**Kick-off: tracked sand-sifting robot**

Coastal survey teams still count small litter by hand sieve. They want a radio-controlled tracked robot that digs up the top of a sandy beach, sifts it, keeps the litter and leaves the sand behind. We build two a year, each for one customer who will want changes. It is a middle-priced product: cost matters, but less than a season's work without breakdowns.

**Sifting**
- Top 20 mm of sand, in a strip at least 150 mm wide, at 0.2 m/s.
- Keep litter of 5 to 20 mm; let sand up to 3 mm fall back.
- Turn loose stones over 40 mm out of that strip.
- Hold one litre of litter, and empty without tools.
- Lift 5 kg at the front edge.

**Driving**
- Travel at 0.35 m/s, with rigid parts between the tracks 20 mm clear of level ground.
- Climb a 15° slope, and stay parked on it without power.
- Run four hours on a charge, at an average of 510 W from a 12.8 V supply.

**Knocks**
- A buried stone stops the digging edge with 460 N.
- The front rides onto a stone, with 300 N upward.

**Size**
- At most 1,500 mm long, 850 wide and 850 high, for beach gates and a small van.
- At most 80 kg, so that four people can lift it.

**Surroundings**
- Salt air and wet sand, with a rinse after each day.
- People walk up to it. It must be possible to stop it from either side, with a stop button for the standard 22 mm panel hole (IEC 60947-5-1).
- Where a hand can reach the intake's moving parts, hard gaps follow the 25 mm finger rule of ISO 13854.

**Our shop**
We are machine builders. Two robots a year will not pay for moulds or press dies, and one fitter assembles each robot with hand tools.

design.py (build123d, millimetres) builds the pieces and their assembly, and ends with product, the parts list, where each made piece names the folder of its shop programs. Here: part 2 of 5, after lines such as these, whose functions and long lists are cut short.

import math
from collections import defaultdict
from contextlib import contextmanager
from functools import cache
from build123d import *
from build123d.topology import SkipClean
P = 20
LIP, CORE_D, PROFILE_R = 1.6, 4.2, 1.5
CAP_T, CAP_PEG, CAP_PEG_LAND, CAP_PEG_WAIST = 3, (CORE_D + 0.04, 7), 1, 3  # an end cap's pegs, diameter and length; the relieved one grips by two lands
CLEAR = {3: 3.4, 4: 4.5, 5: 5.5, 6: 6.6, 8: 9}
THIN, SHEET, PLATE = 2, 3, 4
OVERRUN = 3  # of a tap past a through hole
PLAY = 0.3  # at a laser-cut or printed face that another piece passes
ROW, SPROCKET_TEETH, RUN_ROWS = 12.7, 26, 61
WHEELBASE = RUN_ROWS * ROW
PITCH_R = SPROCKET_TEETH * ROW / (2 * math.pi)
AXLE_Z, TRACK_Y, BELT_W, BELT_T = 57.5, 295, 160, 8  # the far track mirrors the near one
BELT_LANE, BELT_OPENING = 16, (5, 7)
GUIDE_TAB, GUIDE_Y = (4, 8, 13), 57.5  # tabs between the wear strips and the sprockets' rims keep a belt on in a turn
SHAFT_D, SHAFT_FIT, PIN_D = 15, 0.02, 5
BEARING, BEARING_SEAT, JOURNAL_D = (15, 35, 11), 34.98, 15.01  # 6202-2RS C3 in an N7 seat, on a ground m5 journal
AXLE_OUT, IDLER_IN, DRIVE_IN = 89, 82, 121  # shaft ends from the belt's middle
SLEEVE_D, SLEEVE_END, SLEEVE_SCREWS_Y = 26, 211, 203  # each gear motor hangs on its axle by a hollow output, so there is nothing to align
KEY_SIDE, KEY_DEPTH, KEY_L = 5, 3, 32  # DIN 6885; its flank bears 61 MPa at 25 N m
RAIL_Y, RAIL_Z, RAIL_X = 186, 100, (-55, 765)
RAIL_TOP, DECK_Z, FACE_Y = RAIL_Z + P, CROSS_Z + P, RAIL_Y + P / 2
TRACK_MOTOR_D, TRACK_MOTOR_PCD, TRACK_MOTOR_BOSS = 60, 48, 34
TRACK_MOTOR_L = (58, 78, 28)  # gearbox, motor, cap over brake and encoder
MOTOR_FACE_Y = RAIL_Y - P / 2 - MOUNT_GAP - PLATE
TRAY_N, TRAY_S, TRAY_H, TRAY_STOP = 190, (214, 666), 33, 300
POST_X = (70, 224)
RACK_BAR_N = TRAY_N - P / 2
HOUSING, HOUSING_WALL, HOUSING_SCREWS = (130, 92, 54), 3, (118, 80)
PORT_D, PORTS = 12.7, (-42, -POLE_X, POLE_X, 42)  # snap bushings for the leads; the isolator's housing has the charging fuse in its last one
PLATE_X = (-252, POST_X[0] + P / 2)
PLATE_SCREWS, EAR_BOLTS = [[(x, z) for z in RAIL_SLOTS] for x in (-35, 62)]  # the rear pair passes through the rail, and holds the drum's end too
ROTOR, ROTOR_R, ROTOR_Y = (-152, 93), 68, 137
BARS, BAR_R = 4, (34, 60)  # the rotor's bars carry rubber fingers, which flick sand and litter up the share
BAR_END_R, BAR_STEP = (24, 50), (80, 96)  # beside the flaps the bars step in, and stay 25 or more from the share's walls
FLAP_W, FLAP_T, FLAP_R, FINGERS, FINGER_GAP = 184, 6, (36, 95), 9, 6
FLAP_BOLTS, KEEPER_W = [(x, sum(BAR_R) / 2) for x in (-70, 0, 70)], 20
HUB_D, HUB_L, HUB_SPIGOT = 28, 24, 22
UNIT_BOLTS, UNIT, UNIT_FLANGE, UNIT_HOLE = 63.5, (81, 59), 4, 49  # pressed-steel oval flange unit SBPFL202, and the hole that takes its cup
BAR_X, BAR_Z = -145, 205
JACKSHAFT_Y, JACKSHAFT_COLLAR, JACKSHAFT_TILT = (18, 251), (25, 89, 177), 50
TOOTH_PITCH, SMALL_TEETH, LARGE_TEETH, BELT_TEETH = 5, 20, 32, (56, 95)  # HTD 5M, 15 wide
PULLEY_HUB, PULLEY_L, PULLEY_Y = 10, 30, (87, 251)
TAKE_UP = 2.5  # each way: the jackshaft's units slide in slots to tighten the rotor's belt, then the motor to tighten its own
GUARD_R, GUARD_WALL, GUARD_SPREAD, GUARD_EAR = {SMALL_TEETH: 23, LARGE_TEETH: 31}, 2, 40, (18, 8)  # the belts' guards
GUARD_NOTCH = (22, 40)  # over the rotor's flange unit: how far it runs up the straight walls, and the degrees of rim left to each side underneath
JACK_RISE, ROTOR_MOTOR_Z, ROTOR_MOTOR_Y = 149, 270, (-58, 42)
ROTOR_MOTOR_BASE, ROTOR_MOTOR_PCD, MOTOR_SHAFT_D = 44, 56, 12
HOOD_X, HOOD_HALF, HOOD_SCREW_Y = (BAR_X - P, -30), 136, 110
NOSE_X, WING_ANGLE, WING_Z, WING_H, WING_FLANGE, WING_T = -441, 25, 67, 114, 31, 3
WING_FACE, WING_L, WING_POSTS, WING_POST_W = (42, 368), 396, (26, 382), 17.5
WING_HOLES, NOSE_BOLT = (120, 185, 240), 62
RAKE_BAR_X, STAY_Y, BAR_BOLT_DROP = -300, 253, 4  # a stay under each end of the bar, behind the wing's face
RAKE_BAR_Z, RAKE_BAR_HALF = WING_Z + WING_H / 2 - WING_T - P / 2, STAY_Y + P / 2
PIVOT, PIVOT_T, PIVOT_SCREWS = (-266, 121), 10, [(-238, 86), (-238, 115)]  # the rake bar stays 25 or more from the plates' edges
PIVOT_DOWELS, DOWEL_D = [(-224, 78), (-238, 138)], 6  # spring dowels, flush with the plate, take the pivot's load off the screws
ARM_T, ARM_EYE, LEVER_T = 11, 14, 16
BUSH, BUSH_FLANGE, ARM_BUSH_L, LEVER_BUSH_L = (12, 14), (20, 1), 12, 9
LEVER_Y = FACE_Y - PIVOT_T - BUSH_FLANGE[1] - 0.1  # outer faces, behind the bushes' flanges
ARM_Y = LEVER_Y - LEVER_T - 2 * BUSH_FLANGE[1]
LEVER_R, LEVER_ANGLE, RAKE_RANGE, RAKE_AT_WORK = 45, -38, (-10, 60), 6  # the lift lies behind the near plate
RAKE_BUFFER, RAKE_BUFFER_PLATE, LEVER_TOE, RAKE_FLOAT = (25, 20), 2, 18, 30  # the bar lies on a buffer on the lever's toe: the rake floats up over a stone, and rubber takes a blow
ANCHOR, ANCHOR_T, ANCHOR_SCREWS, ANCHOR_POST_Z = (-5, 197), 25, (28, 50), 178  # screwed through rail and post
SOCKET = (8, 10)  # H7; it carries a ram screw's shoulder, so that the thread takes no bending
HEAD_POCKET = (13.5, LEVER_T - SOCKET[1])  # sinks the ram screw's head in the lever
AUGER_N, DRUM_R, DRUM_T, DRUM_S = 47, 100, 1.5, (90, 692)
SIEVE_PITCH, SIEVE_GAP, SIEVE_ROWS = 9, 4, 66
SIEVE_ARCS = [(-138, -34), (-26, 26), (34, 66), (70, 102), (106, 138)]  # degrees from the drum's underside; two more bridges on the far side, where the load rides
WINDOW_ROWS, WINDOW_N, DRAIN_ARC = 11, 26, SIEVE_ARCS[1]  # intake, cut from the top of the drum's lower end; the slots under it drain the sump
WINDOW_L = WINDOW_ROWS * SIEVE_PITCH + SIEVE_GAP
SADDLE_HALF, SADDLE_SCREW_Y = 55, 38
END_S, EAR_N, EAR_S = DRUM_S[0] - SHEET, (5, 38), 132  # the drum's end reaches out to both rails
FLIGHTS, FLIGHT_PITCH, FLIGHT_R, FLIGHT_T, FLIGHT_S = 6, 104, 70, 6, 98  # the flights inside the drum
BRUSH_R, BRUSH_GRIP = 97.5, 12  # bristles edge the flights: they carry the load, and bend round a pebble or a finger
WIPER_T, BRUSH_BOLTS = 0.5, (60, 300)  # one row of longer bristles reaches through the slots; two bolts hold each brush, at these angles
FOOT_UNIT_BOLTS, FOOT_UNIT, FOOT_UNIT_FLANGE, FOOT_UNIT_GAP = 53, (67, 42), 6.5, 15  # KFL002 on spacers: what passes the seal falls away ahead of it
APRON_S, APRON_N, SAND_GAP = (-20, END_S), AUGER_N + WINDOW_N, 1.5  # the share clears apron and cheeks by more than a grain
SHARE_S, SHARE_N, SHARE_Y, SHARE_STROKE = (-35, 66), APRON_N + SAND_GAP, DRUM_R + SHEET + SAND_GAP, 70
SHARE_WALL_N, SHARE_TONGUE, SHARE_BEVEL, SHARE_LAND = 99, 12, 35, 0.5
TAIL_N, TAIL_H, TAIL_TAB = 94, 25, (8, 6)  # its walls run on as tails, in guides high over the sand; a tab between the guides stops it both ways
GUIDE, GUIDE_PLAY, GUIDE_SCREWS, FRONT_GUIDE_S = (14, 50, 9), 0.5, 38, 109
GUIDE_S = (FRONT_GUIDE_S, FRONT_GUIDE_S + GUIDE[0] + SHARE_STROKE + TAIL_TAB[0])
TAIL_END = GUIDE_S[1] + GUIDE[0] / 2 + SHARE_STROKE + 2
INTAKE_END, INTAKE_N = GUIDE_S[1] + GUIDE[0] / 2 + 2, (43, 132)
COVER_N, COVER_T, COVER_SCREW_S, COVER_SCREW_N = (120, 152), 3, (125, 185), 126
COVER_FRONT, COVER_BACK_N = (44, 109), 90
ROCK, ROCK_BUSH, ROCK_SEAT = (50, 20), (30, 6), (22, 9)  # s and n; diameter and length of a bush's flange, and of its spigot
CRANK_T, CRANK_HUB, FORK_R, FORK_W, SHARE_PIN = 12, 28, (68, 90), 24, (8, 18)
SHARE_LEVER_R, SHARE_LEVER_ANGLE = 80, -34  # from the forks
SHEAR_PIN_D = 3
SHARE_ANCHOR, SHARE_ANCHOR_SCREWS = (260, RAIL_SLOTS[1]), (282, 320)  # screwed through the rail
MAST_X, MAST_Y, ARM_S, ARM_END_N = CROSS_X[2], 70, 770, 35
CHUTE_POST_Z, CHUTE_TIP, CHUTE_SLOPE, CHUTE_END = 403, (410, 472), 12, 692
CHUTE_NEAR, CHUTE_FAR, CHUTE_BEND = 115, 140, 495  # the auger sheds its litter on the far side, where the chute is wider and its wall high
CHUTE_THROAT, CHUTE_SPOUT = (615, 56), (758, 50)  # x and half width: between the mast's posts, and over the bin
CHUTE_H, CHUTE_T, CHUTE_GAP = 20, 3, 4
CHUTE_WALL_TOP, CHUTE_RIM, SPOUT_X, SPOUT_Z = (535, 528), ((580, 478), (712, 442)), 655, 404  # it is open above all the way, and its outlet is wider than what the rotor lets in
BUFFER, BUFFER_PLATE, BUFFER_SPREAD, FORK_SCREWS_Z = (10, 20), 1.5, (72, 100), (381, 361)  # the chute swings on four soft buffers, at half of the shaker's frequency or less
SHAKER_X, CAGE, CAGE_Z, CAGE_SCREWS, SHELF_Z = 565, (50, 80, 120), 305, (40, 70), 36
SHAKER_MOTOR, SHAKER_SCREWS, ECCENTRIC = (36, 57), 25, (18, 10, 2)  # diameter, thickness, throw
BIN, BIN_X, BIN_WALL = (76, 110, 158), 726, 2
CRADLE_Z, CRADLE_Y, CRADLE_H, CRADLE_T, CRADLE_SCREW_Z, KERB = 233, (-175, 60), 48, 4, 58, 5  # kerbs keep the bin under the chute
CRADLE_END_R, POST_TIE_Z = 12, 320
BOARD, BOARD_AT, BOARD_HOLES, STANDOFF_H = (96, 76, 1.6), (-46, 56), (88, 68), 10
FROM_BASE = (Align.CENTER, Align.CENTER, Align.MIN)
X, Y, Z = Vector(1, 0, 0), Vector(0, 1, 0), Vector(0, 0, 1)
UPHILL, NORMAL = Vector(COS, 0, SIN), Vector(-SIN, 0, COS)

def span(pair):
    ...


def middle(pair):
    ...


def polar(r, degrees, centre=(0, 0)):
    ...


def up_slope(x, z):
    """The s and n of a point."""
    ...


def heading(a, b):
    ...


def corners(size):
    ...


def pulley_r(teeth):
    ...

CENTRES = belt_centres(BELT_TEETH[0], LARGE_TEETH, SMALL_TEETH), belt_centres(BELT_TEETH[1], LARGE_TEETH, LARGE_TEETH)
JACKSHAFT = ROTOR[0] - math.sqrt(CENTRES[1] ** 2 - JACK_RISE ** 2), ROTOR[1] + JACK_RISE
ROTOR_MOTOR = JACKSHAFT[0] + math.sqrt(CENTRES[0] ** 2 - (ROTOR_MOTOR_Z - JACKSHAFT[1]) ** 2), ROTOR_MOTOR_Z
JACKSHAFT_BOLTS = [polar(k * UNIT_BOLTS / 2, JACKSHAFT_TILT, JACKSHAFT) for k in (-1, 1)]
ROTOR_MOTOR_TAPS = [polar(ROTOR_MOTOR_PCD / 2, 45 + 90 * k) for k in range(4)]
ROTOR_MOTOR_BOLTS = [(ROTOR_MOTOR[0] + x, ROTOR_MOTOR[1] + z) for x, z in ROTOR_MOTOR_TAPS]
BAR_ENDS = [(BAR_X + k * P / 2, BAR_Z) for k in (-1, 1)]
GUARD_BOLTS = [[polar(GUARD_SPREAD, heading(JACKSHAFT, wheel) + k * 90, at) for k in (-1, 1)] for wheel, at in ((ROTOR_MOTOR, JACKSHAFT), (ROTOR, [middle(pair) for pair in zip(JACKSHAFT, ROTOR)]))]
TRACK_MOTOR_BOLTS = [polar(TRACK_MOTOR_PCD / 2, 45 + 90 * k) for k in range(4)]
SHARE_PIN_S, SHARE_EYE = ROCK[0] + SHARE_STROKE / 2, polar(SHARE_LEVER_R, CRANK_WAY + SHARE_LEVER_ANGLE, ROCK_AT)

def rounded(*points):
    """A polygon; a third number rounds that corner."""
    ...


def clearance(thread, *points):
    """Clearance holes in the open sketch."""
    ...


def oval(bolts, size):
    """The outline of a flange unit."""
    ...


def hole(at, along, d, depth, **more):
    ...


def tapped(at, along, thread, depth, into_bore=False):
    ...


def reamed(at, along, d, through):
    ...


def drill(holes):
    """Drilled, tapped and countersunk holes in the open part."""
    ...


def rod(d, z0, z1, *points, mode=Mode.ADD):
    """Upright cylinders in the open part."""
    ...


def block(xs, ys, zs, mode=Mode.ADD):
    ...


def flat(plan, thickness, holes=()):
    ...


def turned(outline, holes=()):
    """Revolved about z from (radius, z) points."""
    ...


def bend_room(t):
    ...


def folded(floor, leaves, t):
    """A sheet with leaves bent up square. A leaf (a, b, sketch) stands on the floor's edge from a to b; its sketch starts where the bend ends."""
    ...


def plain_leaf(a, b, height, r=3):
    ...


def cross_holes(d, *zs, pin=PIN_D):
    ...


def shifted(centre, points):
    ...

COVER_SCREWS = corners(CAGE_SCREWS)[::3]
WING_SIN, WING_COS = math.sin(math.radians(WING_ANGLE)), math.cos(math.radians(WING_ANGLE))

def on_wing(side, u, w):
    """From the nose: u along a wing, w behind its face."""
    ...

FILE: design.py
def make_nose_plate():
    """One above and one below tie the wings together."""
    reach = NOSE_BOLT + 12
    with BuildSketch() as plan:
        add(rounded((2 / WING_COS, 0, 8), (*on_wing(-1, reach, 2), 3), (*on_wing(-1, reach, WING_FLANGE), 3), (*on_wing(1, reach, WING_FLANGE), 3), (*on_wing(1, reach, 2), 3)))
        clearance(5, *[on_wing(k, u, WING_POST_W) for k in (-1, 1) for u in (WING_POSTS[0], NOSE_BOLT)])
    return flat(plan.sketch, THIN)


def share_blank():
    """A channel over the apron, with a tail behind each wall; x runs up the slope from its lip."""
    (lip, heel), bend, top = SHARE_S, bend_room(SHEET), TAIL_N + TAIL_H / 2
    half, foot, nose, tab, leaves = SHARE_Y + SHEET - bend, SHARE_N + bend, lip + SHARE_TONGUE, GUIDE_S[1] - GUIDE[0] / 2, []
    outline = [(nose, foot), (TAIL_END, foot, 3), (TAIL_END, top, 3), (tab, top), (tab, top + TAIL_TAB[1], 1), (tab - TAIL_TAB[0], top + TAIL_TAB[1], 1), (tab - TAIL_TAB[0], top),
               (heel + 10, top, 10), (heel - 10, SHARE_WALL_N, 10), (nose + 12, SHARE_WALL_N, 6), (nose, foot + 6, 6)]
    for way, root in ((1, nose), (-1, heel)):
        with BuildSketch() as wall:
            add(rounded(*[(way * (s - root), n - foot, *r) for s, n, *r in outline][::way]))
            with Locations((way * (SHARE_PIN_S - root), TAIL_N - foot)):
                Circle(SHARE_PIN[0] / 2 + 0.05, mode=Mode.SUBTRACT)
        leaves.append(((root - lip, -way * half), (nose + heel - root - lip, -way * half), wall.sketch))
    return rounded((0, -half), (heel - lip, -half), (heel - lip, half), (0, half)), leaves, SHEET


def make_share():
    """Its lip is ground from below, so that the heel runs clear of the sand."""
    rise = SHEET - SHARE_LAND
    with BuildPart() as share:
        add(folded(*share_blank()))
        with BuildSketch(Plane.XZ):
            Polygon((0, 0), (rise / math.tan(math.radians(SHARE_BEVEL)), 0), (0, rise), align=None)
        extrude(amount=SHARE_Y, both=True, mode=Mode.SUBTRACT)
    return share.part


# ======== Rake pivots, drawn about the pivot

BLOCK_SCREWS, BLOCK_DOWELS = [shifted((-PIVOT[0], -PIVOT[1]), points) for points in (PIVOT_SCREWS, PIVOT_DOWELS)]
PIVOT_HOLES = [reamed((0, 0, PIVOT_T), -Z, BUSH[0], PIVOT_T), *[tapped((*at, PIVOT_T), -Z, 5, PIVOT_T + OVERRUN) for at in BLOCK_SCREWS], *[reamed((*at, PIVOT_T), -Z, DOWEL_D, PIVOT_T) for at in BLOCK_DOWELS]]


def pivot_plan():
    """The pivot screw's shoulder passes through it, so that the thread takes no bending."""
    (low, high), nose, front = BLOCK_DOWELS, ARM_EYE, PLATE_X[0] - PIVOT[0] + 1
    return rounded((-nose, -nose, nose - 1), (front, -nose, 8), (front, low[1] - 1, 4), (low[0] + 11, low[1] - 11, 8), (high[0] + 11, high[1] + 9, 8), (front, high[1] + 9, 6), (-nose, nose, nose - 1))


def make_pivot_block():
    return flat(pivot_plan(), PIVOT_T, PIVOT_HOLES)


ARM_SEAT = (RAKE_BAR_X + P / 2 - PIVOT[0], RAKE_BAR_Z + P / 2 - PIVOT[1])  # the corner that takes the rake bar
ARM_RELIEF, ARM_MIDDLE = 6.5, ARM_Y - ARM_T / 2
ARM_HOLES = [tapped((ARM_SEAT[0], ARM_SEAT[1] - P / 2 - BAR_BOLT_DROP, ARM_T / 2), X, 5, 13), hole((ARM_SEAT[0] - P / 2, ARM_EYE, ARM_T / 2), -Y, CLEAR[5], ARM_EYE)]
RAKE_BAR_HOLES = [h for k in (-1, 1) for h in (
    hole((k * STAY_Y, 0, P / 2), -Z, CLEAR[5], P), hole((k * ARM_MIDDLE, P / 2, -BAR_BOLT_DROP), -Y, CLEAR[5], P), tapped((k * ARM_MIDDLE, 0, P / 2), -Z, 5, P / 2 + BAR_BOLT_DROP, True))]


def make_rake_bar():
    """Solid, for it carries the far wing to the buffer in torsion."""
    with BuildPart() as bar:
        Box(2 * RAKE_BAR_HALF, P, P)
        drill(RAKE_BAR_HOLES)
    return bar.part


def arm_outline():
    x, z = ARM_SEAT
    return rounded((x, z), (x, z - P), (x + 20, z - P, 12), (ARM_EYE, -8, 12), (ARM_EYE, ARM_EYE, 12), (x - P, ARM_EYE, 2), (x - P, z))


def make_rake_arm():
    with BuildPart() as arm:
        extrude(arm_outline(), ARM_T, dir=Z)
        rod(BUSH[1], 0, ARM_T, mode=Mode.SUBTRACT)  # H7 for the bush
        rod(ARM_RELIEF, 0, ARM_T, ARM_SEAT, mode=Mode.SUBTRACT)
        drill(ARM_HOLES)
    return arm.part


LEVER_EYE, LEVER_SEAT = polar(LEVER_R, LEVER_ANGLE), (ARM_SEAT[0] - P / 2, ARM_SEAT[1] - P - RAKE_BUFFER[1])
LEVER_HOLES = [tapped((*LEVER_SEAT, LEVER_T / 2), -Y, 6, LEVER_TOE + OVERRUN)]


def lever_outline():
    (x, z), tip = LEVER_SEAT, polar(LEVER_R + 12, LEVER_ANGLE)
    toe = x - RAKE_BUFFER[0] / 2
    return rounded((toe, z), (toe, z - LEVER_TOE, 4), (0, z - LEVER_TOE, 30), *[(*polar(12, LEVER_ANGLE + turn, tip), 10) for turn in (-90, 90)], (8, ARM_EYE, 16), (-ARM_EYE, ARM_EYE, 13), (2 - ARM_EYE, z, 9))


def make_rake_lever():
    """Turns on the near pivot screw, beside the rake's arm."""
    with BuildPart() as lever:
        extrude(lever_outline(), LEVER_T, dir=Z)
        rod(BUSH[1], 0, LEVER_T, mode=Mode.SUBTRACT)  # H7 for the bushes
        rod(SOCKET[0], 0, LEVER_T, LEVER_EYE, mode=Mode.SUBTRACT)
        rod(HEAD_POCKET[0], SOCKET[1], LEVER_T, LEVER_EYE, mode=Mode.SUBTRACT)
        drill(LEVER_HOLES)
    return lever.part


ANCHOR_FOOT, ANCHOR_HEEL = RAIL_TOP - ANCHOR[1], POST_X[0] - P / 2 - ANCHOR[0]
ANCHOR_Y = LEVER_Y - LEVER_T  # its inner face, in line with the lever's
ANCHOR_HOLES = [*[tapped((x - ANCHOR[0], ANCHOR_FOOT, RAIL_Y - ANCHOR_Y), Y, 5, 14) for x in ANCHOR_SCREWS], tapped((ANCHOR_HEEL, ANCHOR_POST_Z - ANCHOR[1], RAIL_Y - ANCHOR_Y), -X, 5, 19)]


def anchor_outline():
    return rounded((ANCHOR_SCREWS[0] - ANCHOR[0] - 9, ANCHOR_FOOT, 2), (ANCHOR_HEEL, ANCHOR_FOOT, 2), (ANCHOR_HEEL, ANCHOR_POST_Z - ANCHOR[1] + 9, 3), (2, 10, 10), (-16, 10, 9))


def anchor(outline, holes):
    with BuildPart() as piece:
        extrude(outline, ANCHOR_T, dir=Z)
        rod(SOCKET[0], 0, SOCKET[1], mode=Mode.SUBTRACT)
        rod(6, 0, ANCHOR_T, mode=Mode.SUBTRACT)  # M6
        drill(holes)
    return piece.part


def make_ram_anchor():
    """Fills the corner between rail and post, and is screwed through both."""
    return anchor(anchor_outline(), ANCHOR_HOLES)


# ======== The share's lift, drawn about the rock shaft with x along the forks

CRANK_HOLES = cross_holes(CRANK_HUB, CRANK_T / 2)
SHARE_LEVER_HOLES = cross_holes(CRANK_HUB, SOCKET[1] / 2, pin=SHEAR_PIN_D)
SHARE_LEVER_EYE = polar(SHARE_LEVER_R, SHARE_LEVER_ANGLE)
SHARE_ANCHOR_HOLES = [tapped((SHARE_ANCHOR[0] - x, 0, ANCHOR_T), -Z, 5, 18) for x in SHARE_ANCHOR_SCREWS]


def crank_outline():
    """The fork is open, so that sand falls out of it."""
    hub, half, (root, tip) = CRANK_HUB / 2, FORK_W / 2, FORK_R
    with BuildSketch() as plan:
        add(rounded((-hub, -hub, 10), (hub, -hub, 10), (tip, -half, 5), (tip, half, 5), (hub, hub, 10), (-hub, hub, 10)))
        with Locations((tip, 0)):
            SlotOverall(2 * (tip - root), SHARE_PIN[0] + 0.2, mode=Mode.SUBTRACT)
    return plan.sketch


def make_share_crank():
    with BuildPart() as crank:
        extrude(crank_outline(), CRANK_T, dir=Z)
        rod(SHAFT_D, 0, CRANK_T, mode=Mode.SUBTRACT)  # H7
        drill(CRANK_HOLES)
    return crank.part


def share_lever_outline():
    """It hooks round the drum's end."""
    hub, elbow = CRANK_HUB / 2, (44, 62)
    return rounded((-hub, -hub, 10), (elbow[0], -hub, 9), *[(*polar(16, way, SHARE_LEVER_EYE), 9) for way in (-120, -30)], (elbow[1], hub, 20), (-hub, hub, 10))


def make_share_lever():
    with BuildPart() as lever:
        extrude(share_lever_outline(), SOCKET[1], dir=Z)
        rod(SHAFT_D, 0, SOCKET[1], mode=Mode.SUBTRACT)  # H7
        rod(SOCKET[0], 0, SOCKET[1], SHARE_LEVER_EYE, mode=Mode.SUBTRACT)
        drill(SHARE_LEVER_HOLES)
    return lever.part


def share_anchor_outline():
    tail = SHARE_ANCHOR[0] - SHARE_ANCHOR_SCREWS[1] - P / 2
    return rounded((tail, -P / 2, 3), (P / 2, -P / 2, 8), (P / 2, P / 2, 8), (tail, P / 2, 3))


def make_share_anchor():
    """Lies on the far rail's inner face."""
    return anchor(share_anchor_outline(), SHARE_ANCHOR_HOLES)


# ======== Rotor, drum and auger

def make_rotor_disc():
    with BuildSketch() as plan:
        Circle(ROTOR_R)
        Circle(HUB_SPIGOT / 2, mode=Mode.SUBTRACT)
        with PolarLocations(middle(BAR_END_R), BARS):  # takes a bar's end
            Rectangle(span(BAR_END_R) + PLAY, SHEET + PLAY, mode=Mode.SUBTRACT)
    return flat(plan.sketch, SHEET)


def make_rotor_bar():
    """x runs along the rotor, y out from its axis."""
    (inner, outer), end = BAR_STEP, ROTOR_Y + SHEET
    half = [(inner, BAR_R[0], 8), (outer, BAR_END_R[0], 8), (end, BAR_END_R[0]), (end, BAR_END_R[1]), (outer, BAR_END_R[1], 8), (inner, BAR_R[1], 8)]
    with BuildSketch() as plan:
        add(rounded(*half, *[(-x, *rest) for x, *rest in half[::-1]]))
        clearance(5, *FLAP_BOLTS)
    return flat(plan.sketch, SHEET)


def make_flap_keeper():
    with BuildSketch() as plan:
        with Locations((0, middle(BAR_R))):
            Rectangle(2 * BAR_STEP[0], KEEPER_W)
        clearance(5, *FLAP_BOLTS)
    return flat(plan.sketch, THIN)


def make_rotor_flap():
    """Its fingers sweep the sand and the share, and bend back from a stone or a hand."""
    free = FLAP_R[1] - BAR_R[1]
    with BuildSketch() as plan:
        with Locations((0, middle(FLAP_R))):
            Rectangle(FLAP_W, span(FLAP_R))
        with Locations((0, FLAP_R[1])):
            with GridLocations((FLAP_W + FINGER_GAP) / FINGERS, 0, FINGERS - 1, 1):
                SlotOverall(2 * free, FINGER_GAP, rotation=90, mode=Mode.SUBTRACT)
        clearance(5, *FLAP_BOLTS)
    return flat(plan.sketch, FLAP_T)


WINDOW_ANGLE = math.degrees(math.acos(-WINDOW_N / DRUM_R))
SEAM_GAP = 0.2  # degrees to each side of the welded seam


def drum_band(arc, start, end):
    with BuildPart() as band:
        with BuildSketch(Plane.XZ.rotated((0, 0, arc[0]))):
            with Locations((DRUM_R - DRUM_T, start)):
                Rectangle(DRUM_T, end - start, align=Align.MIN)
        revolve(axis=Axis.Z, revolution_arc=span(arc))
    return band.part


def sieve_rows():
    """Where each row of slots begins, and its arcs."""
    return [(k * SIEVE_PITCH, [DRAIN_ARC] if k <= WINDOW_ROWS else SIEVE_ARCS) for k in range(1, SIEVE_ROWS + 1)]


def make_sieve_drum():
    """Along z from its lower end; +x is its underside, and the seam lies on top. Bridges join its hoops."""
    def hoop(z):
        return (-WINDOW_ANGLE, WINDOW_ANGLE) if z < WINDOW_L else (SEAM_GAP - 180, 180 - SEAM_GAP)

    bands = [drum_band(hoop(0), 0, SIEVE_PITCH)]
    for z, arcs in sieve_rows():
        ends = [hoop(z)[0], *[angle for arc in arcs for angle in arc], hoop(z)[1]]
        bands += [drum_band(bridge, z, z + SIEVE_GAP) for bridge in zip(ends[::2], ends[1::2])]
        bands.append(drum_band(hoop(z + SIEVE_GAP), z + SIEVE_GAP, min(z + SIEVE_PITCH, span(DRUM_S))))
    with SkipClean(), BuildPart() as drum:
        add(bands, clean=False)
    return drum.part


def drum_end_blank():
    """Shuts the drum below the intake; its ears are bolted to the rails, and take the share's push."""
    bend, (low, high) = bend_room(SHEET), [AUGER_N - n for n in EAR_N]
    half, leaves = RAIL_Y - P / 2 - PLAY - bend, []
    with BuildSketch() as plan:
        Circle(DRUM_R)
        with Locations((-WINDOW_N, 0)):
            Rectangle(DRUM_R, 3 * DRUM_R, align=(Align.MAX, Align.CENTER), mode=Mode.SUBTRACT)
            Rectangle(WINDOW_N + low, 2 * DRUM_R, align=(Align.MIN, Align.CENTER))
        with Locations((middle((low, high)), 0)):
            Rectangle(low - high, 2 * half)
        Circle(SHAFT_D / 2 + 0.5, mode=Mode.SUBTRACT)
        clearance(6, (0, -FOOT_UNIT_BOLTS / 2), (0, FOOT_UNIT_BOLTS / 2))
    for side, start, end in ((-1, high, low), (1, low, high)):
        with BuildSketch() as ear:
            add(plain_leaf((start, 0), (end, 0), EAR_S - END_S - bend, 8)[2])
            clearance(5, *[(abs(AUGER_N - n - start), s - END_S - bend) for s, n in [up_slope(*at) for at in EAR_BOLTS]])
        leaves.append(((start, side * half), (end, side * half), ear.sketch))
    return plan.sketch, leaves, SHEET


def make_drum_end():
    return folded(*drum_end_blank())


def make_apron():
    """The ramp from the share up to the drum's intake, welded between the cheeks."""
    return flat(rounded((APRON_S[0], -DRUM_R), (APRON_S[1], -DRUM_R), (APRON_S[1], DRUM_R), (APRON_S[0], DRUM_R)), THIN)


GUIDE_HOLES = [(0, k * GUIDE_SCREWS / 2) for k in (-1, 1)]
INTAKE_HOLES = [tapped((*at, SHEET), -Z, 4, SHEET + OVERRUN) for at in [(s, COVER_SCREW_N) for s in COVER_SCREW_S] + [at for s in GUIDE_S for at in shifted((s, TAIL_N), GUIDE_HOLES)]]


def intake_plan():
    """Drawn in s and n. Toward the rotor it stays under the apron, and carries the rock shaft."""
    low, high = INTAKE_N
    with BuildSketch() as plan:
        add(rounded((APRON_S[0], APRON_N), (APRON_S[0], APRON_N - 4), (ROCK[0] - 8, ROCK[1] - 20, 18), (END_S, EAR_N[0] + 3), (END_S, low), (INTAKE_END, low, 3), (INTAKE_END, high, 3), (END_S, high, 6), (END_S, APRON_N)))
        with Locations(ROCK):
            Circle(ROCK_SEAT[0] / 2 + 0.1, mode=Mode.SUBTRACT)
    return plan.sketch


def make_intake_cheek():
    return flat(intake_plan(), SHEET, INTAKE_HOLES)


def make_drum_saddle():
    top = AUGER_N - TRAY_N + 1
    with BuildSketch() as plan:
        add(rounded((top, -SADDLE_HALF, 4), (-70, -SADDLE_HALF), (-70, SADDLE_HALF), (top, SADDLE_HALF, 4)))
        Circle(DRUM_R, mode=Mode.SUBTRACT)
        clearance(5, *[(AUGER_N - RACK_BAR_N, k * SADDLE_SCREW_Y) for k in (-1, 1)])
    return flat(plan.sketch, SHEET)


FLIGHT_HOLES = cross_holes(HUB_D + 2, FLIGHT_PITCH / 2)
BRUSH_BOLT_R, CHANNEL_T = FLIGHT_R - BRUSH_GRIP / 2, 1
BRUSH_LEAN = math.degrees(math.atan2(FLIGHT_PITCH, 2 * math.pi * BRUSH_BOLT_R))
BRUSH_SEATS = [Rot(0, 0, -angle) * Pos(BRUSH_BOLT_R, 0, FLIGHT_PITCH * angle / 360) * Rot(-BRUSH_LEAN, 0, 0) for angle in BRUSH_BOLTS]  # in the flight's middle, and square to it


def brush_bolt_holes():
    with Locations(*BRUSH_SEATS):
        Cylinder(CLEAR[4] / 2, 2 * FLIGHT_T, mode=Mode.SUBTRACT)


def make_auger_flight():
    """One left-handed turn on its hub; six in a row make the auger."""
    with BuildPart() as flight:
        with BuildLine():
            Helix(FLIGHT_PITCH, FLIGHT_PITCH - 0.2, FLIGHT_R, lefthand=True)
        with BuildSketch(Plane.XZ):
            with Locations((HUB_D / 2 - 2, 0)):
                Rectangle(FLIGHT_R - HUB_D / 2 + 2, FLIGHT_T, align=(Align.MIN, Align.CENTER))
        sweep(is_frenet=True)
        with Locations(Rot(0, 0, 0.3)):
            rod(HUB_D, 0, FLIGHT_PITCH)
            rod(HUB_D + 1, -FLIGHT_T, 0, mode=Mode.SUBTRACT)
            rod(HUB_D + 1, FLIGHT_PITCH, FLIGHT_PITCH + FLIGHT_T, mode=Mode.SUBTRACT)
        rod(SHAFT_D + 0.4, 0, FLIGHT_PITCH, mode=Mode.SUBTRACT)
        drill(FLIGHT_HOLES)
        brush_bolt_holes()
    return flight.part


# ======== Printed pieces

def make_intake_cover():
    """Shuts the intake from the hood to the drum, above the share's tails and their guides; x is s, and z is n."""
    (low, high), rear, inner = COVER_N, INTAKE_END + PLAY, DRUM_R + SHEET
    under_hood = [up_slope(x, BAR_Z - P / 2 - THIN - 1) for x in (HOOD_X[1] - 1, HOOD_X[1] - 22)]
    (front, skirt), notch = COVER_FRONT, FRONT_GUIDE_S - GUIDE[0] / 2 - 2
    with BuildPart() as cover:
        with BuildSketch(Plane.XZ):
            add(rounded((notch, low), (rear + COVER_T, low), (rear + COVER_T, high, 5), (under_hood[0][0] + 2, high), (*under_hood[1], 4), (front, skirt + 15, 8), (front, skirt, 3), (notch, skirt, 3)))
        extrude(amount=inner + COVER_T, both=True)
        block((rear, rear + COVER_T), (-inner, inner), (COVER_BACK_N, low))
        block((0, rear), (-inner, inner), (0, high - COVER_T), Mode.SUBTRACT)
        block((0, under_hood[0][0] + 2), (-inner, inner), (0, 2 * high), Mode.SUBTRACT)
        with Locations(Plane((0, 0, AUGER_N), z_dir=X)):
            rod(2 * DRUM_R + 1, 0, 2 * rear, mode=Mode.SUBTRACT)
        drill([hole((s, -inner - COVER_T, COVER_SCREW_N), Y, CLEAR[4], 2 * (inner + COVER_T)) for s in COVER_SCREW_S])
    return cover.part


def make_share_guide():
    """Stands on the cheek at z = 0, astride a tail."""
    length, height, depth = GUIDE
    with BuildPart() as guide:
        with BuildSketch():
            RectangleRounded(length, height, 3)
            clearance(4, *GUIDE_HOLES)
        extrude(amount=depth)
        half = TAIL_H / 2 + GUIDE_PLAY
        block((-length, length), (-half, half), (0, SAND_GAP + SHEET + GUIDE_PLAY), Mode.SUBTRACT)
    return guide.part


CAGE_TOP, BUFFER_TOP = CAGE_Z + CAGE[2], CHUTE_POST_Z + BUFFER[1]
BUFFER_SEAT, BOSS_SEAT = 4.5, 3  # plastic under the screw heads


def chute_floor(x):
    return CHUTE_TIP[1] - (x - CHUTE_TIP[0]) * math.tan(math.radians(CHUTE_SLOPE))

def make_chute():
    """Embraces the drum under its rim, and ends in an open spout over the bin. Drawn where it stands."""
    tip, (throat, narrow), (spout, lip), (peak, eave) = CHUTE_TIP[0], CHUTE_THROAT, CHUTE_SPOUT, CHUTE_RIM
    t, top, rim = CHUTE_T, CHUTE_WALL_TOP[1], CHUTE_H - CHUTE_T
    bosses, seats = [shifted((SHAKER_X, 0), corners(spread)) for spread in (CAGE_SCREWS, BUFFER_SPREAD)]
    plan = rounded((tip, -CHUTE_NEAR, 5), (throat, -narrow), (SPOUT_X, -narrow), (spout, -lip, 5), (spout, lip, 5), (SPOUT_X, narrow), (throat, narrow), (CHUTE_BEND, CHUTE_FAR, 40), (tip, CHUTE_FAR, 5))
    with BuildPart() as trough:  # the room in which the litter runs
        with BuildSketch(Plane.XY.offset(SPOUT_Z)):
            add(plan)
            offset(amount=-t)
        extrude(amount=top - SPOUT_Z)
        with BuildSketch(Plane.XZ):
            Polygon((tip, CHUTE_TIP[1]), (CHUTE_END, chute_floor(CHUTE_END)), (CHUTE_END, SPOUT_Z), (spout, SPOUT_Z), (spout, top), (tip, top), align=None)
        extrude(amount=CHUTE_FAR, both=True, mode=Mode.INTERSECT)
    with BuildPart() as chute:
        with BuildSketch(Plane.XY.offset(SPOUT_Z)):
            add(plan)
        extrude(amount=top - SPOUT_Z)
        with BuildSketch(Plane.XZ):
            Polygon((tip, CHUTE_TIP[1] - t), (CHUTE_END, chute_floor(CHUTE_END) - t), (CHUTE_END, SPOUT_Z), (spout, SPOUT_Z), (spout, SPOUT_Z + 8), eave, peak, CHUTE_WALL_TOP, (tip, top), align=None)
        extrude(amount=CHUTE_FAR, both=True, mode=Mode.INTERSECT)
        with BuildSketch(Plane.XZ):  # the near wall is low as far as the mast
            Polygon((tip, CHUTE_TIP[1] + rim), (peak[0], chute_floor(peak[0]) + rim), (peak[0], top), (tip, top), align=None)
        extrude(amount=CHUTE_NEAR, mode=Mode.SUBTRACT)
        for points, low in ((bosses, CAGE_TOP), (seats, BUFFER_TOP)):
            for x, y in points:
                rod(12, low, chute_floor(x) - t / 2, (x, y))
        add(trough.part, mode=Mode.SUBTRACT)
        with Locations(Plane(NORMAL * AUGER_N, z_dir=UPHILL)):
            rod(2 * (DRUM_R + CHUTE_GAP), *DRUM_S, mode=Mode.SUBTRACT)
        for points, low, seat, bore, head in ((bosses, CAGE_TOP, BOSS_SEAT, 3.9, 7.6), (seats, BUFFER_TOP, BUFFER_SEAT, CLEAR[4], 8.2)):
            rod(bore, low, top, *points, mode=Mode.SUBTRACT)
            rod(head, low + seat, top, *points, mode=Mode.SUBTRACT)
    return chute.part


def make_shaker_cage():
    length, width, height = CAGE
    with BuildPart() as cage:
        with BuildSketch():
            RectangleRounded(length, width, 5)
        extrude(amount=height)
        for z0, z1 in ((0, SHELF_Z - 4), (SHELF_Z, height)):
            block((3 - length / 2, length / 2 - 3), (10 - width / 2, width / 2 - 10), (z0, z1), Mode.SUBTRACT)
            block((10 - length / 2, length / 2 - 10), (3 - width / 2, width / 2 - 3), (z0, z1), Mode.SUBTRACT)
        for face, across, columns in ((Plane.YZ, width, 3), (Plane.XZ, length, 2)):
            with BuildSketch(face):
                for z, high in ((20, 7), (52, 18), (78, 18), (103, 18)):
                    with Locations((0, z)):
                        with GridLocations((across - 16) / columns, 0, columns, 1):
                            RectangleRounded((across - 16) / columns - 5, high, 3)
            extrude(amount=width, both=True, mode=Mode.SUBTRACT)
        rod(13.4, 0, SHELF_Z, mode=Mode.SUBTRACT)
        rod(CLEAR[3], 0, SHELF_Z, (0, -SHAKER_SCREWS / 2), (0, SHAKER_SCREWS / 2), mode=Mode.SUBTRACT)
        rod(2.7, height - 13, height, *corners(CAGE_SCREWS), mode=Mode.SUBTRACT)
        rod(2.7, 0, 13, *COVER_SCREWS, mode=Mode.SUBTRACT)
    return cage.part


ECCENTRIC_HOLES = [hole((0, 0, ECCENTRIC[1]), -Z, 3.8, ECCENTRIC[1], ream=4), tapped((ECCENTRIC[2] - ECCENTRIC[0] / 2, 0, ECCENTRIC[1] / 2), X, 3, ECCENTRIC[0] / 2 - ECCENTRIC[2], True)]


def make_eccentric():
    with BuildPart() as weight:
        rod(ECCENTRIC[0], 0, ECCENTRIC[1], (ECCENTRIC[2], 0))
        drill(ECCENTRIC_HOLES)
    return weight.part


def make_bin():
    with BuildPart() as tub:
        with BuildSketch():
            RectangleRounded(*BIN[:2], 4)
        extrude(amount=BIN[2])
        offset(amount=-BIN_WALL, openings=tub.faces().sort_by(Axis.Z)[-1])
    return tub.part


def make_bin_cradle():
    """The bin is lifted over a kerb and slides out sideways from under the chute. The origin lies on the mast's rear face."""
    front, rear = [BIN_X - MAST_X - P / 2 + k * (BIN[0] / 2 + 0.5) for k in (-1, 1)]
    t, half = CRADLE_T, MAST_Y + P / 2
    with BuildPart() as cradle:
        block((front - t, rear + t), (CRADLE_Y[0], half), (0, CRADLE_H))
        fillet(cradle.edges().filter_by(Axis.X).group_by(Axis.Y)[0], CRADLE_END_R)
        block((front - 2 * t, rear), (CRADLE_Y[0] + t + 3, CRADLE_Y[1]), (t, CRADLE_H), Mode.SUBTRACT)
        block((front - 2 * t, rear), (CRADLE_Y[1] + t, half), (t, CRADLE_H), Mode.SUBTRACT)
        block((front - t, front), (CRADLE_Y[0] + CRADLE_END_R, half), (0, t + 2 * KERB))
        block((front, rear), (-BIN[1] / 2 - 1 - t, -BIN[1] / 2 - 1), (0, t + KERB))
        block((0, front), (-half, half), (0, t))
        block((0, t), (-half, half), (0, CRADLE_SCREW_Z + 9))
        for y in (-BIN[1] / 2 + 2, CRADLE_Y[1] + t):  # ribs, which also guide the bin
            with BuildSketch(Plane.XZ.offset(-y)):
                Polygon((0, 0), (front, 0), (front, 14), (0, CRADLE_H), align=None)
            extrude(amount=t)
        drill([hole((0, k * MAST_Y, CRADLE_SCREW_Z), X, CLEAR[5], t) for k in (-1, 1)])
    return cradle.part


def make_switch_housing():
    """Open toward its panel at z = 0."""
    width, height, depth = HOUSING
    with BuildPart() as housing:
        with BuildSketch():
            RectangleRounded(width - 1, height, 4)
        extrude(amount=-depth)
        offset(amount=-HOUSING_WALL, openings=housing.faces().sort_by(Axis.Z)[-1])
        rod(9, 1 - depth, 0, *corners(HOUSING_SCREWS))
        rod(2.4, -10, 0, *corners(HOUSING_SCREWS), mode=Mode.SUBTRACT)
        drill([hole((x, -height / 2, -depth / 2), Y, PORT_D, HOUSING_WALL) for x in PORTS])
    return housing.part


STAGES = [((LARGE_TEETH, SMALL_TEETH), JACKSHAFT, ROTOR_MOTOR), ((LARGE_TEETH, LARGE_TEETH), JACKSHAFT, ROTOR)]
PULLEYS = {SMALL_TEETH: (MOTOR_SHAFT_D, 24), LARGE_TEETH: (SHAFT_D, 36)}  # bore, hub
GUARD_Y = (ROTOR_MOTOR_Y[1] + PLATE, FACE_Y + PLATE)


def guard_outline(stage, extra):
    teeth, *wheels = STAGES[stage]
    with BuildSketch() as plan:
        for n, wheel in zip(teeth, wheels):
            with Locations(wheel):
                Circle(GUARD_R[n] + extra)
        make_hull()
    return plan.sketch


def belt_guard(stage, heads):
    """Drawn in x and z like the plate that its rim stands on, at z = 0; the rim is notched over the screw heads."""
    room = PULLEY_Y[stage] + 1.5 - GUARD_Y[stage]
    with BuildPart() as guard:
        extrude(guard_outline(stage, GUARD_WALL), room + GUARD_WALL, dir=-Z)
        rod(GUARD_EAR[0], -GUARD_EAR[1], 0, *GUARD_BOLTS[stage])
        extrude(guard_outline(stage, 0), room, dir=-Z, mode=Mode.SUBTRACT)
        rod(CLEAR[5], -GUARD_EAR[1], 0, *GUARD_BOLTS[stage], mode=Mode.SUBTRACT)
        rod(11 + 2 * TAKE_UP, -4, 0, *heads, mode=Mode.SUBTRACT)
    return guard.part


def make_motor_guard():
    """Unscrewed, it slides back along the jackshaft."""
    with BuildPart() as guard:
        add(belt_guard(0, JACKSHAFT_BOLTS + ROTOR_MOTOR_BOLTS))
        rod(JACKSHAFT_COLLAR[0] + 2 * TAKE_UP + 1, -PULLEY_Y[0], 0, JACKSHAFT, mode=Mode.SUBTRACT)
    return guard.part


def make_rotor_guard():
    (run, rim), way, reach = GUARD_NOTCH, heading(ROTOR, JACKSHAFT), 2 * GUARD_R[LARGE_TEETH]
    with BuildPart() as guard:
        add(belt_guard(1, JACKSHAFT_BOLTS + BAR_ENDS[:1]))
        with BuildSketch(Plane(ROTOR)):  # passes the flange unit and its screws, and ends square to the wall; sand runs out here
            Polygon((0, 0), polar(reach, rim - 90), *[polar(reach, way + turn, polar(run, way)) for turn in (-90, 90)], polar(reach, -90 - rim), align=None)
        extrude(amount=-UNIT_FLANGE - 4, mode=Mode.SUBTRACT)
    return guard.part


# ======== Bought: fasteners

WASHER_T = 1


def hexagon(flats, z0, z1, mode=Mode.ADD):
    with BuildSketch(Plane.XY.offset(z0)) as plan:
        RegularPolygon(flats / 2, 6, major_radius=False)
    extrude(plan.sketch, z1 - z0, dir=Z, mode=mode)


def shank(d, length):
    return [(0, -length), (0.38 * d, -length), (d / 2, 0.12 * d - length), (d / 2, 0)]


def make_button_screw(d, length):
    r, high = {4: 3.8, 5: 4.75, 6: 5.25}[d], 0.55 * d
    with BuildPart() as screw:
        add(turned([*shank(d, length), (r, 0), (r, 0.15 * high), (0.85 * r, 0.55 * high), (0.45 * r, high), (0, high)]))
        hexagon(0.6 * d, 0.3 * high, high, Mode.SUBTRACT)
    return screw.part


def seated_screw(d, length, rim):
    with BuildPart() as screw:
        with Locations((0, 0, WASHER_T)):
            add(make_button_screw(d, length + WASHER_T))
        rod(rim, 0, WASHER_T)
    return screw.part


def make_washer_screw(d, length):
    """The captive washer keeps the tip off the slot's floor, with all of the hammer nut's thread engaged."""
    return seated_screw(d, length - WASHER_T, 10)


def make_flange_screw(d, length):
    """Its flange bridges the lips of a slot."""
    return seated_screw(d, length, 11.8)


def make_cap_screw(d, length):
    r = {3: 2.75, 5: 4.25}[d]
    with BuildPart() as screw:
        add(turned([*shank(d, length), (r, 0), (r, 0.9 * d), (0.9 * r, d), (0, d)]))
        hexagon(0.8 * d, 0.45 * d, d, Mode.SUBTRACT)
    return screw.part


def make_sunk_screw(d, length):
    with BuildPart() as screw:
        add(turned([*shank(d, length)[:3], (d / 2, -0.62 * d), (1.12 * d, 0), (0, 0)]))
        hexagon(0.6 * d, -0.4 * d, 0, Mode.SUBTRACT)
    return screw.part


def make_hexagon_bolt(d, length):
    with BuildPart() as bolt:
        add(turned([*shank(d, length), (0, 0)]))
        hexagon({5: 8, 8: 13}[d], 0, {5: 3.5, 8: 5.3}[d])
    return bolt.part


def make_set_screw(d, length):
    with BuildPart() as screw:
        add(turned([*shank(d, length), (0, 0)]))
        hexagon(d / 2, -0.39 * length, 0, Mode.SUBTRACT)
    return screw.part


def make_tapping_screw(d, length):
    r, high = 0.945 * d, 0.83 * d
    with BuildPart() as screw:
        add(turned([(0, -length), (0.1 * d, -length), (d / 2, 0.8 * d - length), (d / 2, 0), (r, 0), (r, 0.58 * high), (0.67 * r, high), (0, high)]))
        with Locations(Pos(0, 0, high), Pos(0, 0, high) * Rot(0, 0, 90)):
            Box(d, 0.2 * d, high, mode=Mode.SUBTRACT)
    return screw.part


def make_nut(d, flats, high, collar=0):
    with BuildPart() as nut:
        hexagon(flats, 0, high)
        if collar:
            rod(0.93 * flats, high, collar)
        rod(d, 0, high + collar, mode=Mode.SUBTRACT)
    return nut.part


def make_hammer_nut():
    """Drawn turned and tight; the slot runs along x."""
    with BuildPart() as nut:
        with BuildSketch(Plane.YZ):
            Polygon((-5, 1.3), (-5, -2.1), (-4, -3.1), (4, -3.1), (5, -2.1), (5, 1.3), align=None)
        extrude(amount=2.9, both=True)
        for across, z in ((10, -3.1), (5.8, 0)):
            with BuildSketch(Plane.XY.offset(z)):
                Rectangle(12, 12)
                add(rounded((2.9, across / 2, 2.6), (-2.9, across / 2), (-2.9, -across / 2, 2.6), (2.9, -across / 2)), mode=Mode.SUBTRACT)
            extrude(amount=5, mode=Mode.SUBTRACT)
        rod(5, -4, 2, mode=Mode.SUBTRACT)
    return nut.part


def sleeve(bore, d, length):
    return turned([(bore / 2, 0), (d / 2, 0), (d / 2, length), (bore / 2, length)])


def make_spring_pin(d, length):
    with BuildPart() as pin:
        add(turned([(0.3 * d, -length), (0.4 * d, -length), (d / 2, 1 - length), (d / 2, -1), (0.4 * d, 0), (0.3 * d, 0)]))
        block((-0.3, 0.3), (-d, 0), (-length, 0), Mode.SUBTRACT)
    return pin.part


def make_dowel(d, length):
    c = d / 10
    return turned([(0, 0), (d / 2 - c, 0), (d / 2, c), (d / 2, length - c), (d / 2 - c, length), (0, length)])


WASHER_M6, WASHER_M10 = 1.6, 2
SHOULDERS = {12: (40.2, 10, 16, 18, 8), 8: (25.2, 6, 11, 13, 5.5)}  # shoulder's length, thread, its length, head, its height


def make_shoulder_screw(d):
    length, thread, deep, head, high = SHOULDERS[d]
    with BuildPart() as screw:
        add(turned([*shank(thread, deep), (d / 2 - 0.01, 0), (d / 2 - 0.01, length), (head / 2, length), (head / 2, length + high - 0.5), (head / 2 - 0.5, length + high), (0, length + high)]))
        hexagon(d / 2, length + 0.4 * high, length + high, Mode.SUBTRACT)
    return screw.part


def make_pivot_bush(length):
    (bore, seat), (flange, t) = BUSH, BUSH_FLANGE
    return turned([(bore / 2 + 0.03, t - length), (seat / 2 - 0.3, t - length), (seat / 2, t + 0.8 - length), (seat / 2, 0), (flange / 2, 0), (flange / 2, t), (bore / 2 + 0.03, t)])


def make_rake_buffer_foot():
    r = RAKE_BUFFER[0] / 2 - 0.3
    return turned([*shank(6, LEVER_TOE), (r, 0), (r, RAKE_BUFFER_PLATE), (0, RAKE_BUFFER_PLATE)])


def make_rake_buffer():
    r, top = RAKE_BUFFER[0] / 2, RAKE_BUFFER[1]
    return turned([(0, RAKE_BUFFER_PLATE), (r, RAKE_BUFFER_PLATE), (r, top, 2), (0, top)])


def make_buffer_foot():
    with BuildPart() as foot:
        add(turned([*shank(4, 10), (BUFFER[0] / 2 - 0.3, 0), (BUFFER[0] / 2 - 0.3, BUFFER_PLATE), (0, BUFFER_PLATE)]))
    return foot.part


def make_buffer_head():
    r, top = BUFFER[0] / 2 - 0.3, BUFFER[1]
    return turned([(0, top - 5), (3.1, top - 5), (3.1, top - BUFFER_PLATE), (r, top - BUFFER_PLATE), (r, top), (2, top), (2, top - 4), (0, top - 4)])


def make_buffer_rubber():
    with BuildPart() as rubber:
        rod(BUFFER[0], BUFFER_PLATE, BUFFER[1] - BUFFER_PLATE)
        rod(6.2, BUFFER[1] - 5, BUFFER[1], mode=Mode.SUBTRACT)
    return rubber.part


def make_standoff():
    with BuildPart() as post:
        hexagon(5.5, 0, STANDOFF_H)
        rod(3, -6, 0)
        rod(3, STANDOFF_H - 6, STANDOFF_H, mode=Mode.SUBTRACT)
    return post.part


def make_end_cap():
    """The round peg locates it. The diamond peg only keeps it from turning, and takes up the scatter between the profile's two cores."""
    d, length = CAP_PEG
    with BuildPart() as cap:
        with BuildSketch():
            RectangleRounded(P, 2 * P, PROFILE_R)
        extrude(amount=CAP_T)
        chamfer(cap.edges().group_by(Axis.Z)[-1], 0.8)
        rod(d, -length, 0, (0, -P / 2))
        with BuildSketch(Plane((0, P / 2, 0))):
            half = [(d / 2, -CAP_PEG_LAND / 2), (d / 2, CAP_PEG_LAND / 2), (0, CAP_PEG_WAIST / 2)]
            Polygon(*half, *[(-x, -y) for x, y in half], align=None)
            Circle(d / 2, mode=Mode.INTERSECT)
        extrude(amount=-length)
    return cap.part


TIE_ROOM = 9  # for the cable along a profile's face


def make_cable_tie(cells):
    """Round a profile, which runs along z, and the cable in front of its upper slot."""
    half = cells * P / 2
    inside = [(-P / 2, -half, 1.5), (P / 2, -half, 1.5), (P / 2 + TIE_ROOM, half - P / 2, 4), (P / 2, half, 1.5), (-P / 2, half, 1.5)]
    with BuildPart() as tie:
        with BuildSketch():
            add(rounded(*inside))
            offset(amount=1.6)
            add(rounded(*inside), mode=Mode.SUBTRACT)
        extrude(amount=3.8, both=True)
        block((-P / 2 - 7, -P / 2 - 1), (half - 16, half - 4), (-6, 6))
    return tie.part


def make_cable_bushing():
    """Its head lies under z = 0; four barbed fingers snap out behind the wall."""
    bore, seat, head, catch, top = 4.75, PORT_D / 2 - 0.1, 7.35, HOUSING_WALL + 0.2, 8.7
    with BuildPart() as bushing:
        add(turned([(bore, -1.6, 0.6), (head, -1.6, 0.6), (head, 0), (seat, 0), (seat, catch), (seat + 0.55, catch), (seat - 0.4, top), (bore + 0.3, top), (bore + 0.3, 0.5), (bore, 0)]))
        with Locations(Location((0, 0, 0.5), 0), Location((0, 0, 0.5), 90)):
            Box(2 * head, 2, top, align=FROM_BASE, mode=Mode.SUBTRACT)
    return bushing.part


# ======== Bought: belts, pulleys and bearings

def on_loop(run, out, radii, centres):
    """The point that lies run along a belt, clockwise from the top of the wheel at the origin, and out beyond its pitch line."""
    first, second = radii
    lean = math.asin((first - second) / centres)
    straight, wrap = centres * math.cos(lean), second * (math.pi - 2 * lean)
    run %= 2 * straight + wrap + first * (math.pi + 2 * lean)
    if run < straight:
        return (first + out) * math.sin(lean) + run * math.cos(lean), (first + out) * math.cos(lean) - run * math.sin(lean)
    if run < straight + wrap:
        return polar(second + out, 90 - math.degrees(lean + (run - straight) / second), (centres, 0))
    run -= straight + wrap
    if run < straight:
        return centres + (second + out) * math.sin(lean) - run * math.cos(lean), -(second + out) * math.cos(lean) - run * math.sin(lean)
    return polar(first + out, math.degrees(lean - (run - straight) / first) - 90)


def make_track_belt():
    """Rows of open modules, with a hinge inside and a joint outside at each pitch."""
    rows, tread = 2 * RUN_ROWS + SPROCKET_TEETH, AXLE_Z - PITCH_R
    hinge = [(-3, 2), (-2.7, -1.4), (-0.8, tread - BELT_T), (0.8, tread - BELT_T), (2.7, -1.4), (3, 2)]
    joint = [(-0.9, tread), (0, tread - 1.2), (0.9, tread)]

    def at(run, out):
        return on_loop(run, out, (PITCH_R, PITCH_R), WHEELBASE)

    def ring(shape):
        return Wire.make_polygon([(*at(k * ROW + run, out), -BELT_W / 2) for k in range(rows) for run, out in shape])

    def between(first, second, out, sideways):
        (x0, y0), (x1, y1) = at(first, out), at(second, out)
        return [Location(((x0 + x1) / 2, (y0 + y1) / 2, z), math.degrees(math.atan2(y1 - y0, x1 - x0))) for z in sideways]

    openings, tabs = [], []
    for k in range(rows):
        lanes = BELT_W // BELT_LANE - 1 - k % 2
        openings += between(k * ROW, (k + 1) * ROW, 3, [(j - (lanes - 1) / 2) * BELT_LANE for j in range(lanes)])
        tabs += between(k * ROW - 1, k * ROW + 1, -1 - GUIDE_TAB[1] / 2, (-GUIDE_Y, GUIDE_Y)) * (k % 2)
    with BuildPart() as belt:
        extrude(Face(ring(joint), [ring(hinge)]), BELT_W, dir=Z)
        with Locations(*openings):
            Box(BELT_OPENING[0], 6, BELT_OPENING[1], mode=Mode.SUBTRACT)
        with Locations(*tabs):
            Box(*GUIDE_TAB)
    return belt.part


LAND = 0.57  # between the belt's teeth, inside the pitch line


def belt_lie(stage):
    """Pitch radii, the length of a straight run, and the run at which a tooth stands straight above the jackshaft."""
    teeth, *wheels = STAGES[stage]
    radii = [pulley_r(n) for n in teeth]
    lean = math.asin(-span(radii) / CENTRES[stage])
    return radii, CENTRES[stage] * math.cos(lean), radii[0] * (math.radians(heading(*wheels)) - lean)


def make_toothed_belt(stage):
    (radii, straight, first), centres = belt_lie(stage), CENTRES[stage]
    tooth = [(-1.5, 0), (-1.1, 1.4), (0, 1.95), (1.1, 1.4), (1.5, 0)]
    inside = [(*on_loop(first + k * TOOTH_PITCH + run, -LAND - deep + 0.02, radii, centres), -7.5) for k in range(BELT_TEETH[stage]) for run, deep in tooth]
    top = [on_loop(run, 1.2, radii, centres) for run in (0, straight)]
    low = [(x, -y) for x, y in top]
    with BuildPart() as belt:
        with BuildLine(Plane.XY.offset(-7.5)) as back:
            Line(*top)
            ThreePointArc(top[1], (centres + radii[1] + 1.2, 0), low[1])
            Line(*low)
            ThreePointArc(low[0], (-radii[0] - 1.2, 0), top[0])
        extrude(Face(back.wire(), [Wire.make_polygon(inside)]), 15, dir=Z)
    return belt.part


def make_pulley(teeth, flanged):
    """Each belt has one flanged pulley, and slides onto a plain one."""
    (bore, hub), r = PULLEYS[teeth], pulley_r(teeth) - LAND
    with BuildPart() as pulley:
        with BuildSketch(Plane.XY.offset(PULLEY_HUB)):
            Circle(r)
            with PolarLocations(r, teeth):
                SlotOverall(4.4, 3.2, mode=Mode.SUBTRACT)
        extrude(amount=PULLEY_L - PULLEY_HUB)
        for z in (PULLEY_HUB, PULLEY_L - 1.5) * flanged:
            rod(2 * r + 6, z, z + 1.5)
        rod(hub, 0, PULLEY_HUB)
        rod(bore, 0, PULLEY_L, mode=Mode.SUBTRACT)
        drill([hole((hub / 2, 0, PULLEY_HUB / 2), -X, 5, hub / 2)])
    return pulley.part


def make_bearing_inner():
    return sleeve(BEARING[0], 21.4, BEARING[2])


def make_bearing_outer():
    bore, r, width = 10.8, BEARING[1] / 2, BEARING[2]
    return turned([(bore, 0.3), (r - 3, 0.3), (r - 3, 0), (r, 0), (r, width), (r - 3, width), (r - 3, width - 0.3), (bore, width - 0.3)])


RING_R, GRUB_Z = 12, 15  # an insert bearing's inner ring, and its set screw


def oval_flange(bolts, size, thickness):
    with BuildSketch() as plan:
        add(oval(bolts, size))
        clearance(6, (-bolts / 2, 0), (bolts / 2, 0))
    return flat(plan.sketch, thickness)


def make_flange_unit():
    """Two pressed halves, and the insert's outer ring between their cups."""
    cup = [(23, 2), (21, 7, 1.5), (18, 7), (18, 5.5), (0, 5.5)]
    with BuildPart() as housing:
        add(oval_flange(UNIT_BOLTS, UNIT, UNIT_FLANGE))
        add(turned([(p[0], UNIT_FLANGE / 2 + k * p[1], *p[2:]) for k in (1, -1) for p in cup[::k]]))
        rod(2 * RING_R + 0.1, -GRUB_Z, GRUB_Z, mode=Mode.SUBTRACT)
    return housing.part


def make_auger_bearing():
    with BuildPart() as housing:
        add(oval_flange(FOOT_UNIT_BOLTS, FOOT_UNIT, FOOT_UNIT_FLANGE))
        add(turned([(0, FOOT_UNIT_FLANGE), (19.5, FOOT_UNIT_FLANGE), (18.5, 12.5, 1.5), (16, 12.5), (16, 11), (0, 11)]))
        rod(2 * RING_R + 0.1, 0, GRUB_Z, mode=Mode.SUBTRACT)
    return housing.part


def make_insert_ring(start):
    top = GRUB_Z + 3
    return turned([(SHAFT_D / 2, start), (RING_R, start), (RING_R, top - 0.5), (RING_R - 0.5, top), (SHAFT_D / 2, top)], [hole((0, RING_R, GRUB_Z), -Y, 4, RING_R)])


def make_shaft_seal():
    """A V-ring, stretched on the shaft; its lip runs on the drum's end, at z = 0."""
    r = SHAFT_D / 2 - 0.1
    return turned([(r, 2.2), (r + 3, 0), (r + 3.6, 0), (r + 1.2, 2.6), (r + 3.1, 2.6), (r + 3.1, 4), (r + 1.5, 7.7), (r, 7.7)])


def make_flight_brush():
    """A channel over one flight's rim, the dense bristles that it holds, and the long row in their middle."""
    root, back, inner, outer, tuft = FLIGHT_R - BRUSH_GRIP, FLIGHT_R + 2, FLIGHT_T / 2, FLIGHT_T / 2 + CHANNEL_T, 2
    half = [(FLIGHT_R, inner), (root, inner), (root, outer), (back, outer), (back, tuft), (BRUSH_R, tuft), (BRUSH_R, WIPER_T / 2), (DRUM_R, WIPER_T / 2)]
    with BuildPart() as brush:
        with BuildLine():
            Helix(FLIGHT_PITCH, FLIGHT_PITCH - 0.2, FLIGHT_R, lefthand=True)
        with BuildSketch(Plane.XZ):
            Polygon(*half, *[(r, -z) for r, z in half[::-1]], align=None)
        sweep(is_frenet=True)
        brush_bolt_holes()
    return brush.part


KEY_TOP = SHAFT_D / 2 - KEY_DEPTH + KEY_SIDE


def make_key():
    with BuildPart() as key:
        block((-KEY_SIDE / 2, KEY_SIDE / 2), (KEY_TOP - KEY_SIDE, KEY_TOP), (0, KEY_L))
        chamfer(key.edges().filter_by(Axis.Z), 0.3)
    return key.part


# ======== Bought: motors

SPIGOT = 40  # centres a can on its gearbox
TRACK_JOURNAL = 17


def make_track_gearbox():
    r, length = TRACK_MOTOR_D / 2, TRACK_MOTOR_L[0]
    with BuildPart() as gearbox:
        add(turned([(0, -length), (r, -length), (r, -12.5), (r - 0.5, -12), (r, -11.5), (r, 0), (TRACK_MOTOR_BOSS / 2, 0), (TRACK_MOTOR_BOSS / 2, 3), (0, 3)]))
        rod(TRACK_JOURNAL + 0.1, -15, 3, mode=Mode.SUBTRACT)
        rod(SPIGOT, -length, 3 - length, mode=Mode.SUBTRACT)
        rod(5, -10, 0, *TRACK_MOTOR_BOLTS, mode=Mode.SUBTRACT)
    return gearbox.part


def make_track_motor():
    """The closed can, and the sealed cap over brake and encoder, with its socket."""
    gearbox, can, encoder = TRACK_MOTOR_L
    r, back = TRACK_MOTOR_D / 2, -gearbox - can
    with BuildPart() as motor:
        add(turned([(0, back - encoder), (r - 4, back - encoder, 2), (r - 4, back), (r, back, 3), (r, -gearbox), (SPIGOT / 2, -gearbox), (SPIGOT / 2, 3 - gearbox), (0, 3 - gearbox)]))
        block((-8, 8), (r - 8, r + 2), (back - encoder + 2, back - encoder + 16))
    return motor.part


SLEEVE_SCREWS = {4: (KEY_TOP, 90), 5: (SHAFT_D / 2, 0)}  # by thread: the radius of its tip, and its angle; one bears on the key


def make_track_motor_shaft():
    """Hollow; the axle's end seats on its floor."""
    floor, end, r, bore = TRACK_Y - DRIVE_IN - MOTOR_FACE_Y, SLEEVE_END - MOTOR_FACE_Y, SLEEVE_D / 2, SHAFT_D / 2
    with BuildPart() as spindle:
        add(turned([(0, -14.9), (TRACK_JOURNAL / 2, -14.9), (TRACK_JOURNAL / 2, 3.1), (r, 3.1), (r, end - 0.5), (r - 0.5, end), (bore + 0.5, end), (bore, end - 0.5), (bore, floor), (0, floor)]))
        block((-KEY_SIDE / 2, KEY_SIDE / 2), (0, KEY_TOP + 0.3), (floor, end), Mode.SUBTRACT)
        drill([hole((*polar(r, angle), SLEEVE_SCREWS_Y - MOTOR_FACE_Y), (*polar(-1, angle), 0), thread, r) for thread, (_, angle) in SLEEVE_SCREWS.items()])
    return spindle.part


ROTOR_MOTOR_ENDS = (24, 26)  # end shield, gearbox


def make_rotor_gearbox():
    """Gearbox and ribbed end shield on their common base; z = 0 is the face that it is screwed by, and the shaft points to -z."""
    length, (shield, gears), foot = span(ROTOR_MOTOR_Y), ROTOR_MOTOR_ENDS, -ROTOR_MOTOR_BASE
    with BuildPart() as case:
        for z, thick in ((0, gears), (length - shield, shield)):
            with BuildSketch(Plane.XY.offset(z)):
                add(rounded((-36, foot), (36, foot), (34, 10, 30), (18, 38, 30), (-18, 38, 30), (-34, 10, 30)))
            extrude(amount=thick)
        block((-42, 42), (foot, foot + 8), (gears, length + 3))
        block((-36, 36), (foot, foot + 8), (0, length))
        add(turned([(0, length), (31, length), (29, length + 2), (12, length + 3), (11, length + 6), (0, length + 6)]))
        with Locations(*[Rot(0, 0, 20 * k) * Pos(20, 0, length + 3) for k in range(18)]):
            Box(18, 1.6, 3.6)
        add(make_rotor_motor(), mode=Mode.SUBTRACT)
        rod(MOTOR_SHAFT_D + 0.1, 0, 15, mode=Mode.SUBTRACT)
        rod(18.2, 9.9, 15, mode=Mode.SUBTRACT)
        rod(5, 0, 10, *ROTOR_MOTOR_TAPS, mode=Mode.SUBTRACT)
    return case.part


def make_rotor_motor():
    with BuildPart() as can:
        rod(84, ROTOR_MOTOR_ENDS[1], span(ROTOR_MOTOR_Y) - ROTOR_MOTOR_ENDS[0])
        fillet(can.edges().filter_by(GeomType.CIRCLE), 3)
        rod(SPIGOT, ROTOR_MOTOR_ENDS[1] - 3, span(ROTOR_MOTOR_Y) - ROTOR_MOTOR_ENDS[0] + 3)
    return can.part


def make_rotor_motor_shaft():
    end = ROTOR_MOTOR_Y[1] - PULLEY_Y[0]
    with BuildPart() as spindle:
        rod(MOTOR_SHAFT_D - 0.02, end, 10)
        rod(18, 10, 14.9)
        block((5, 7), (-6, 6), (end, end + 25), Mode.SUBTRACT)
    return spindle.part


WORM_SIDE, WORM_Z = -33, 33
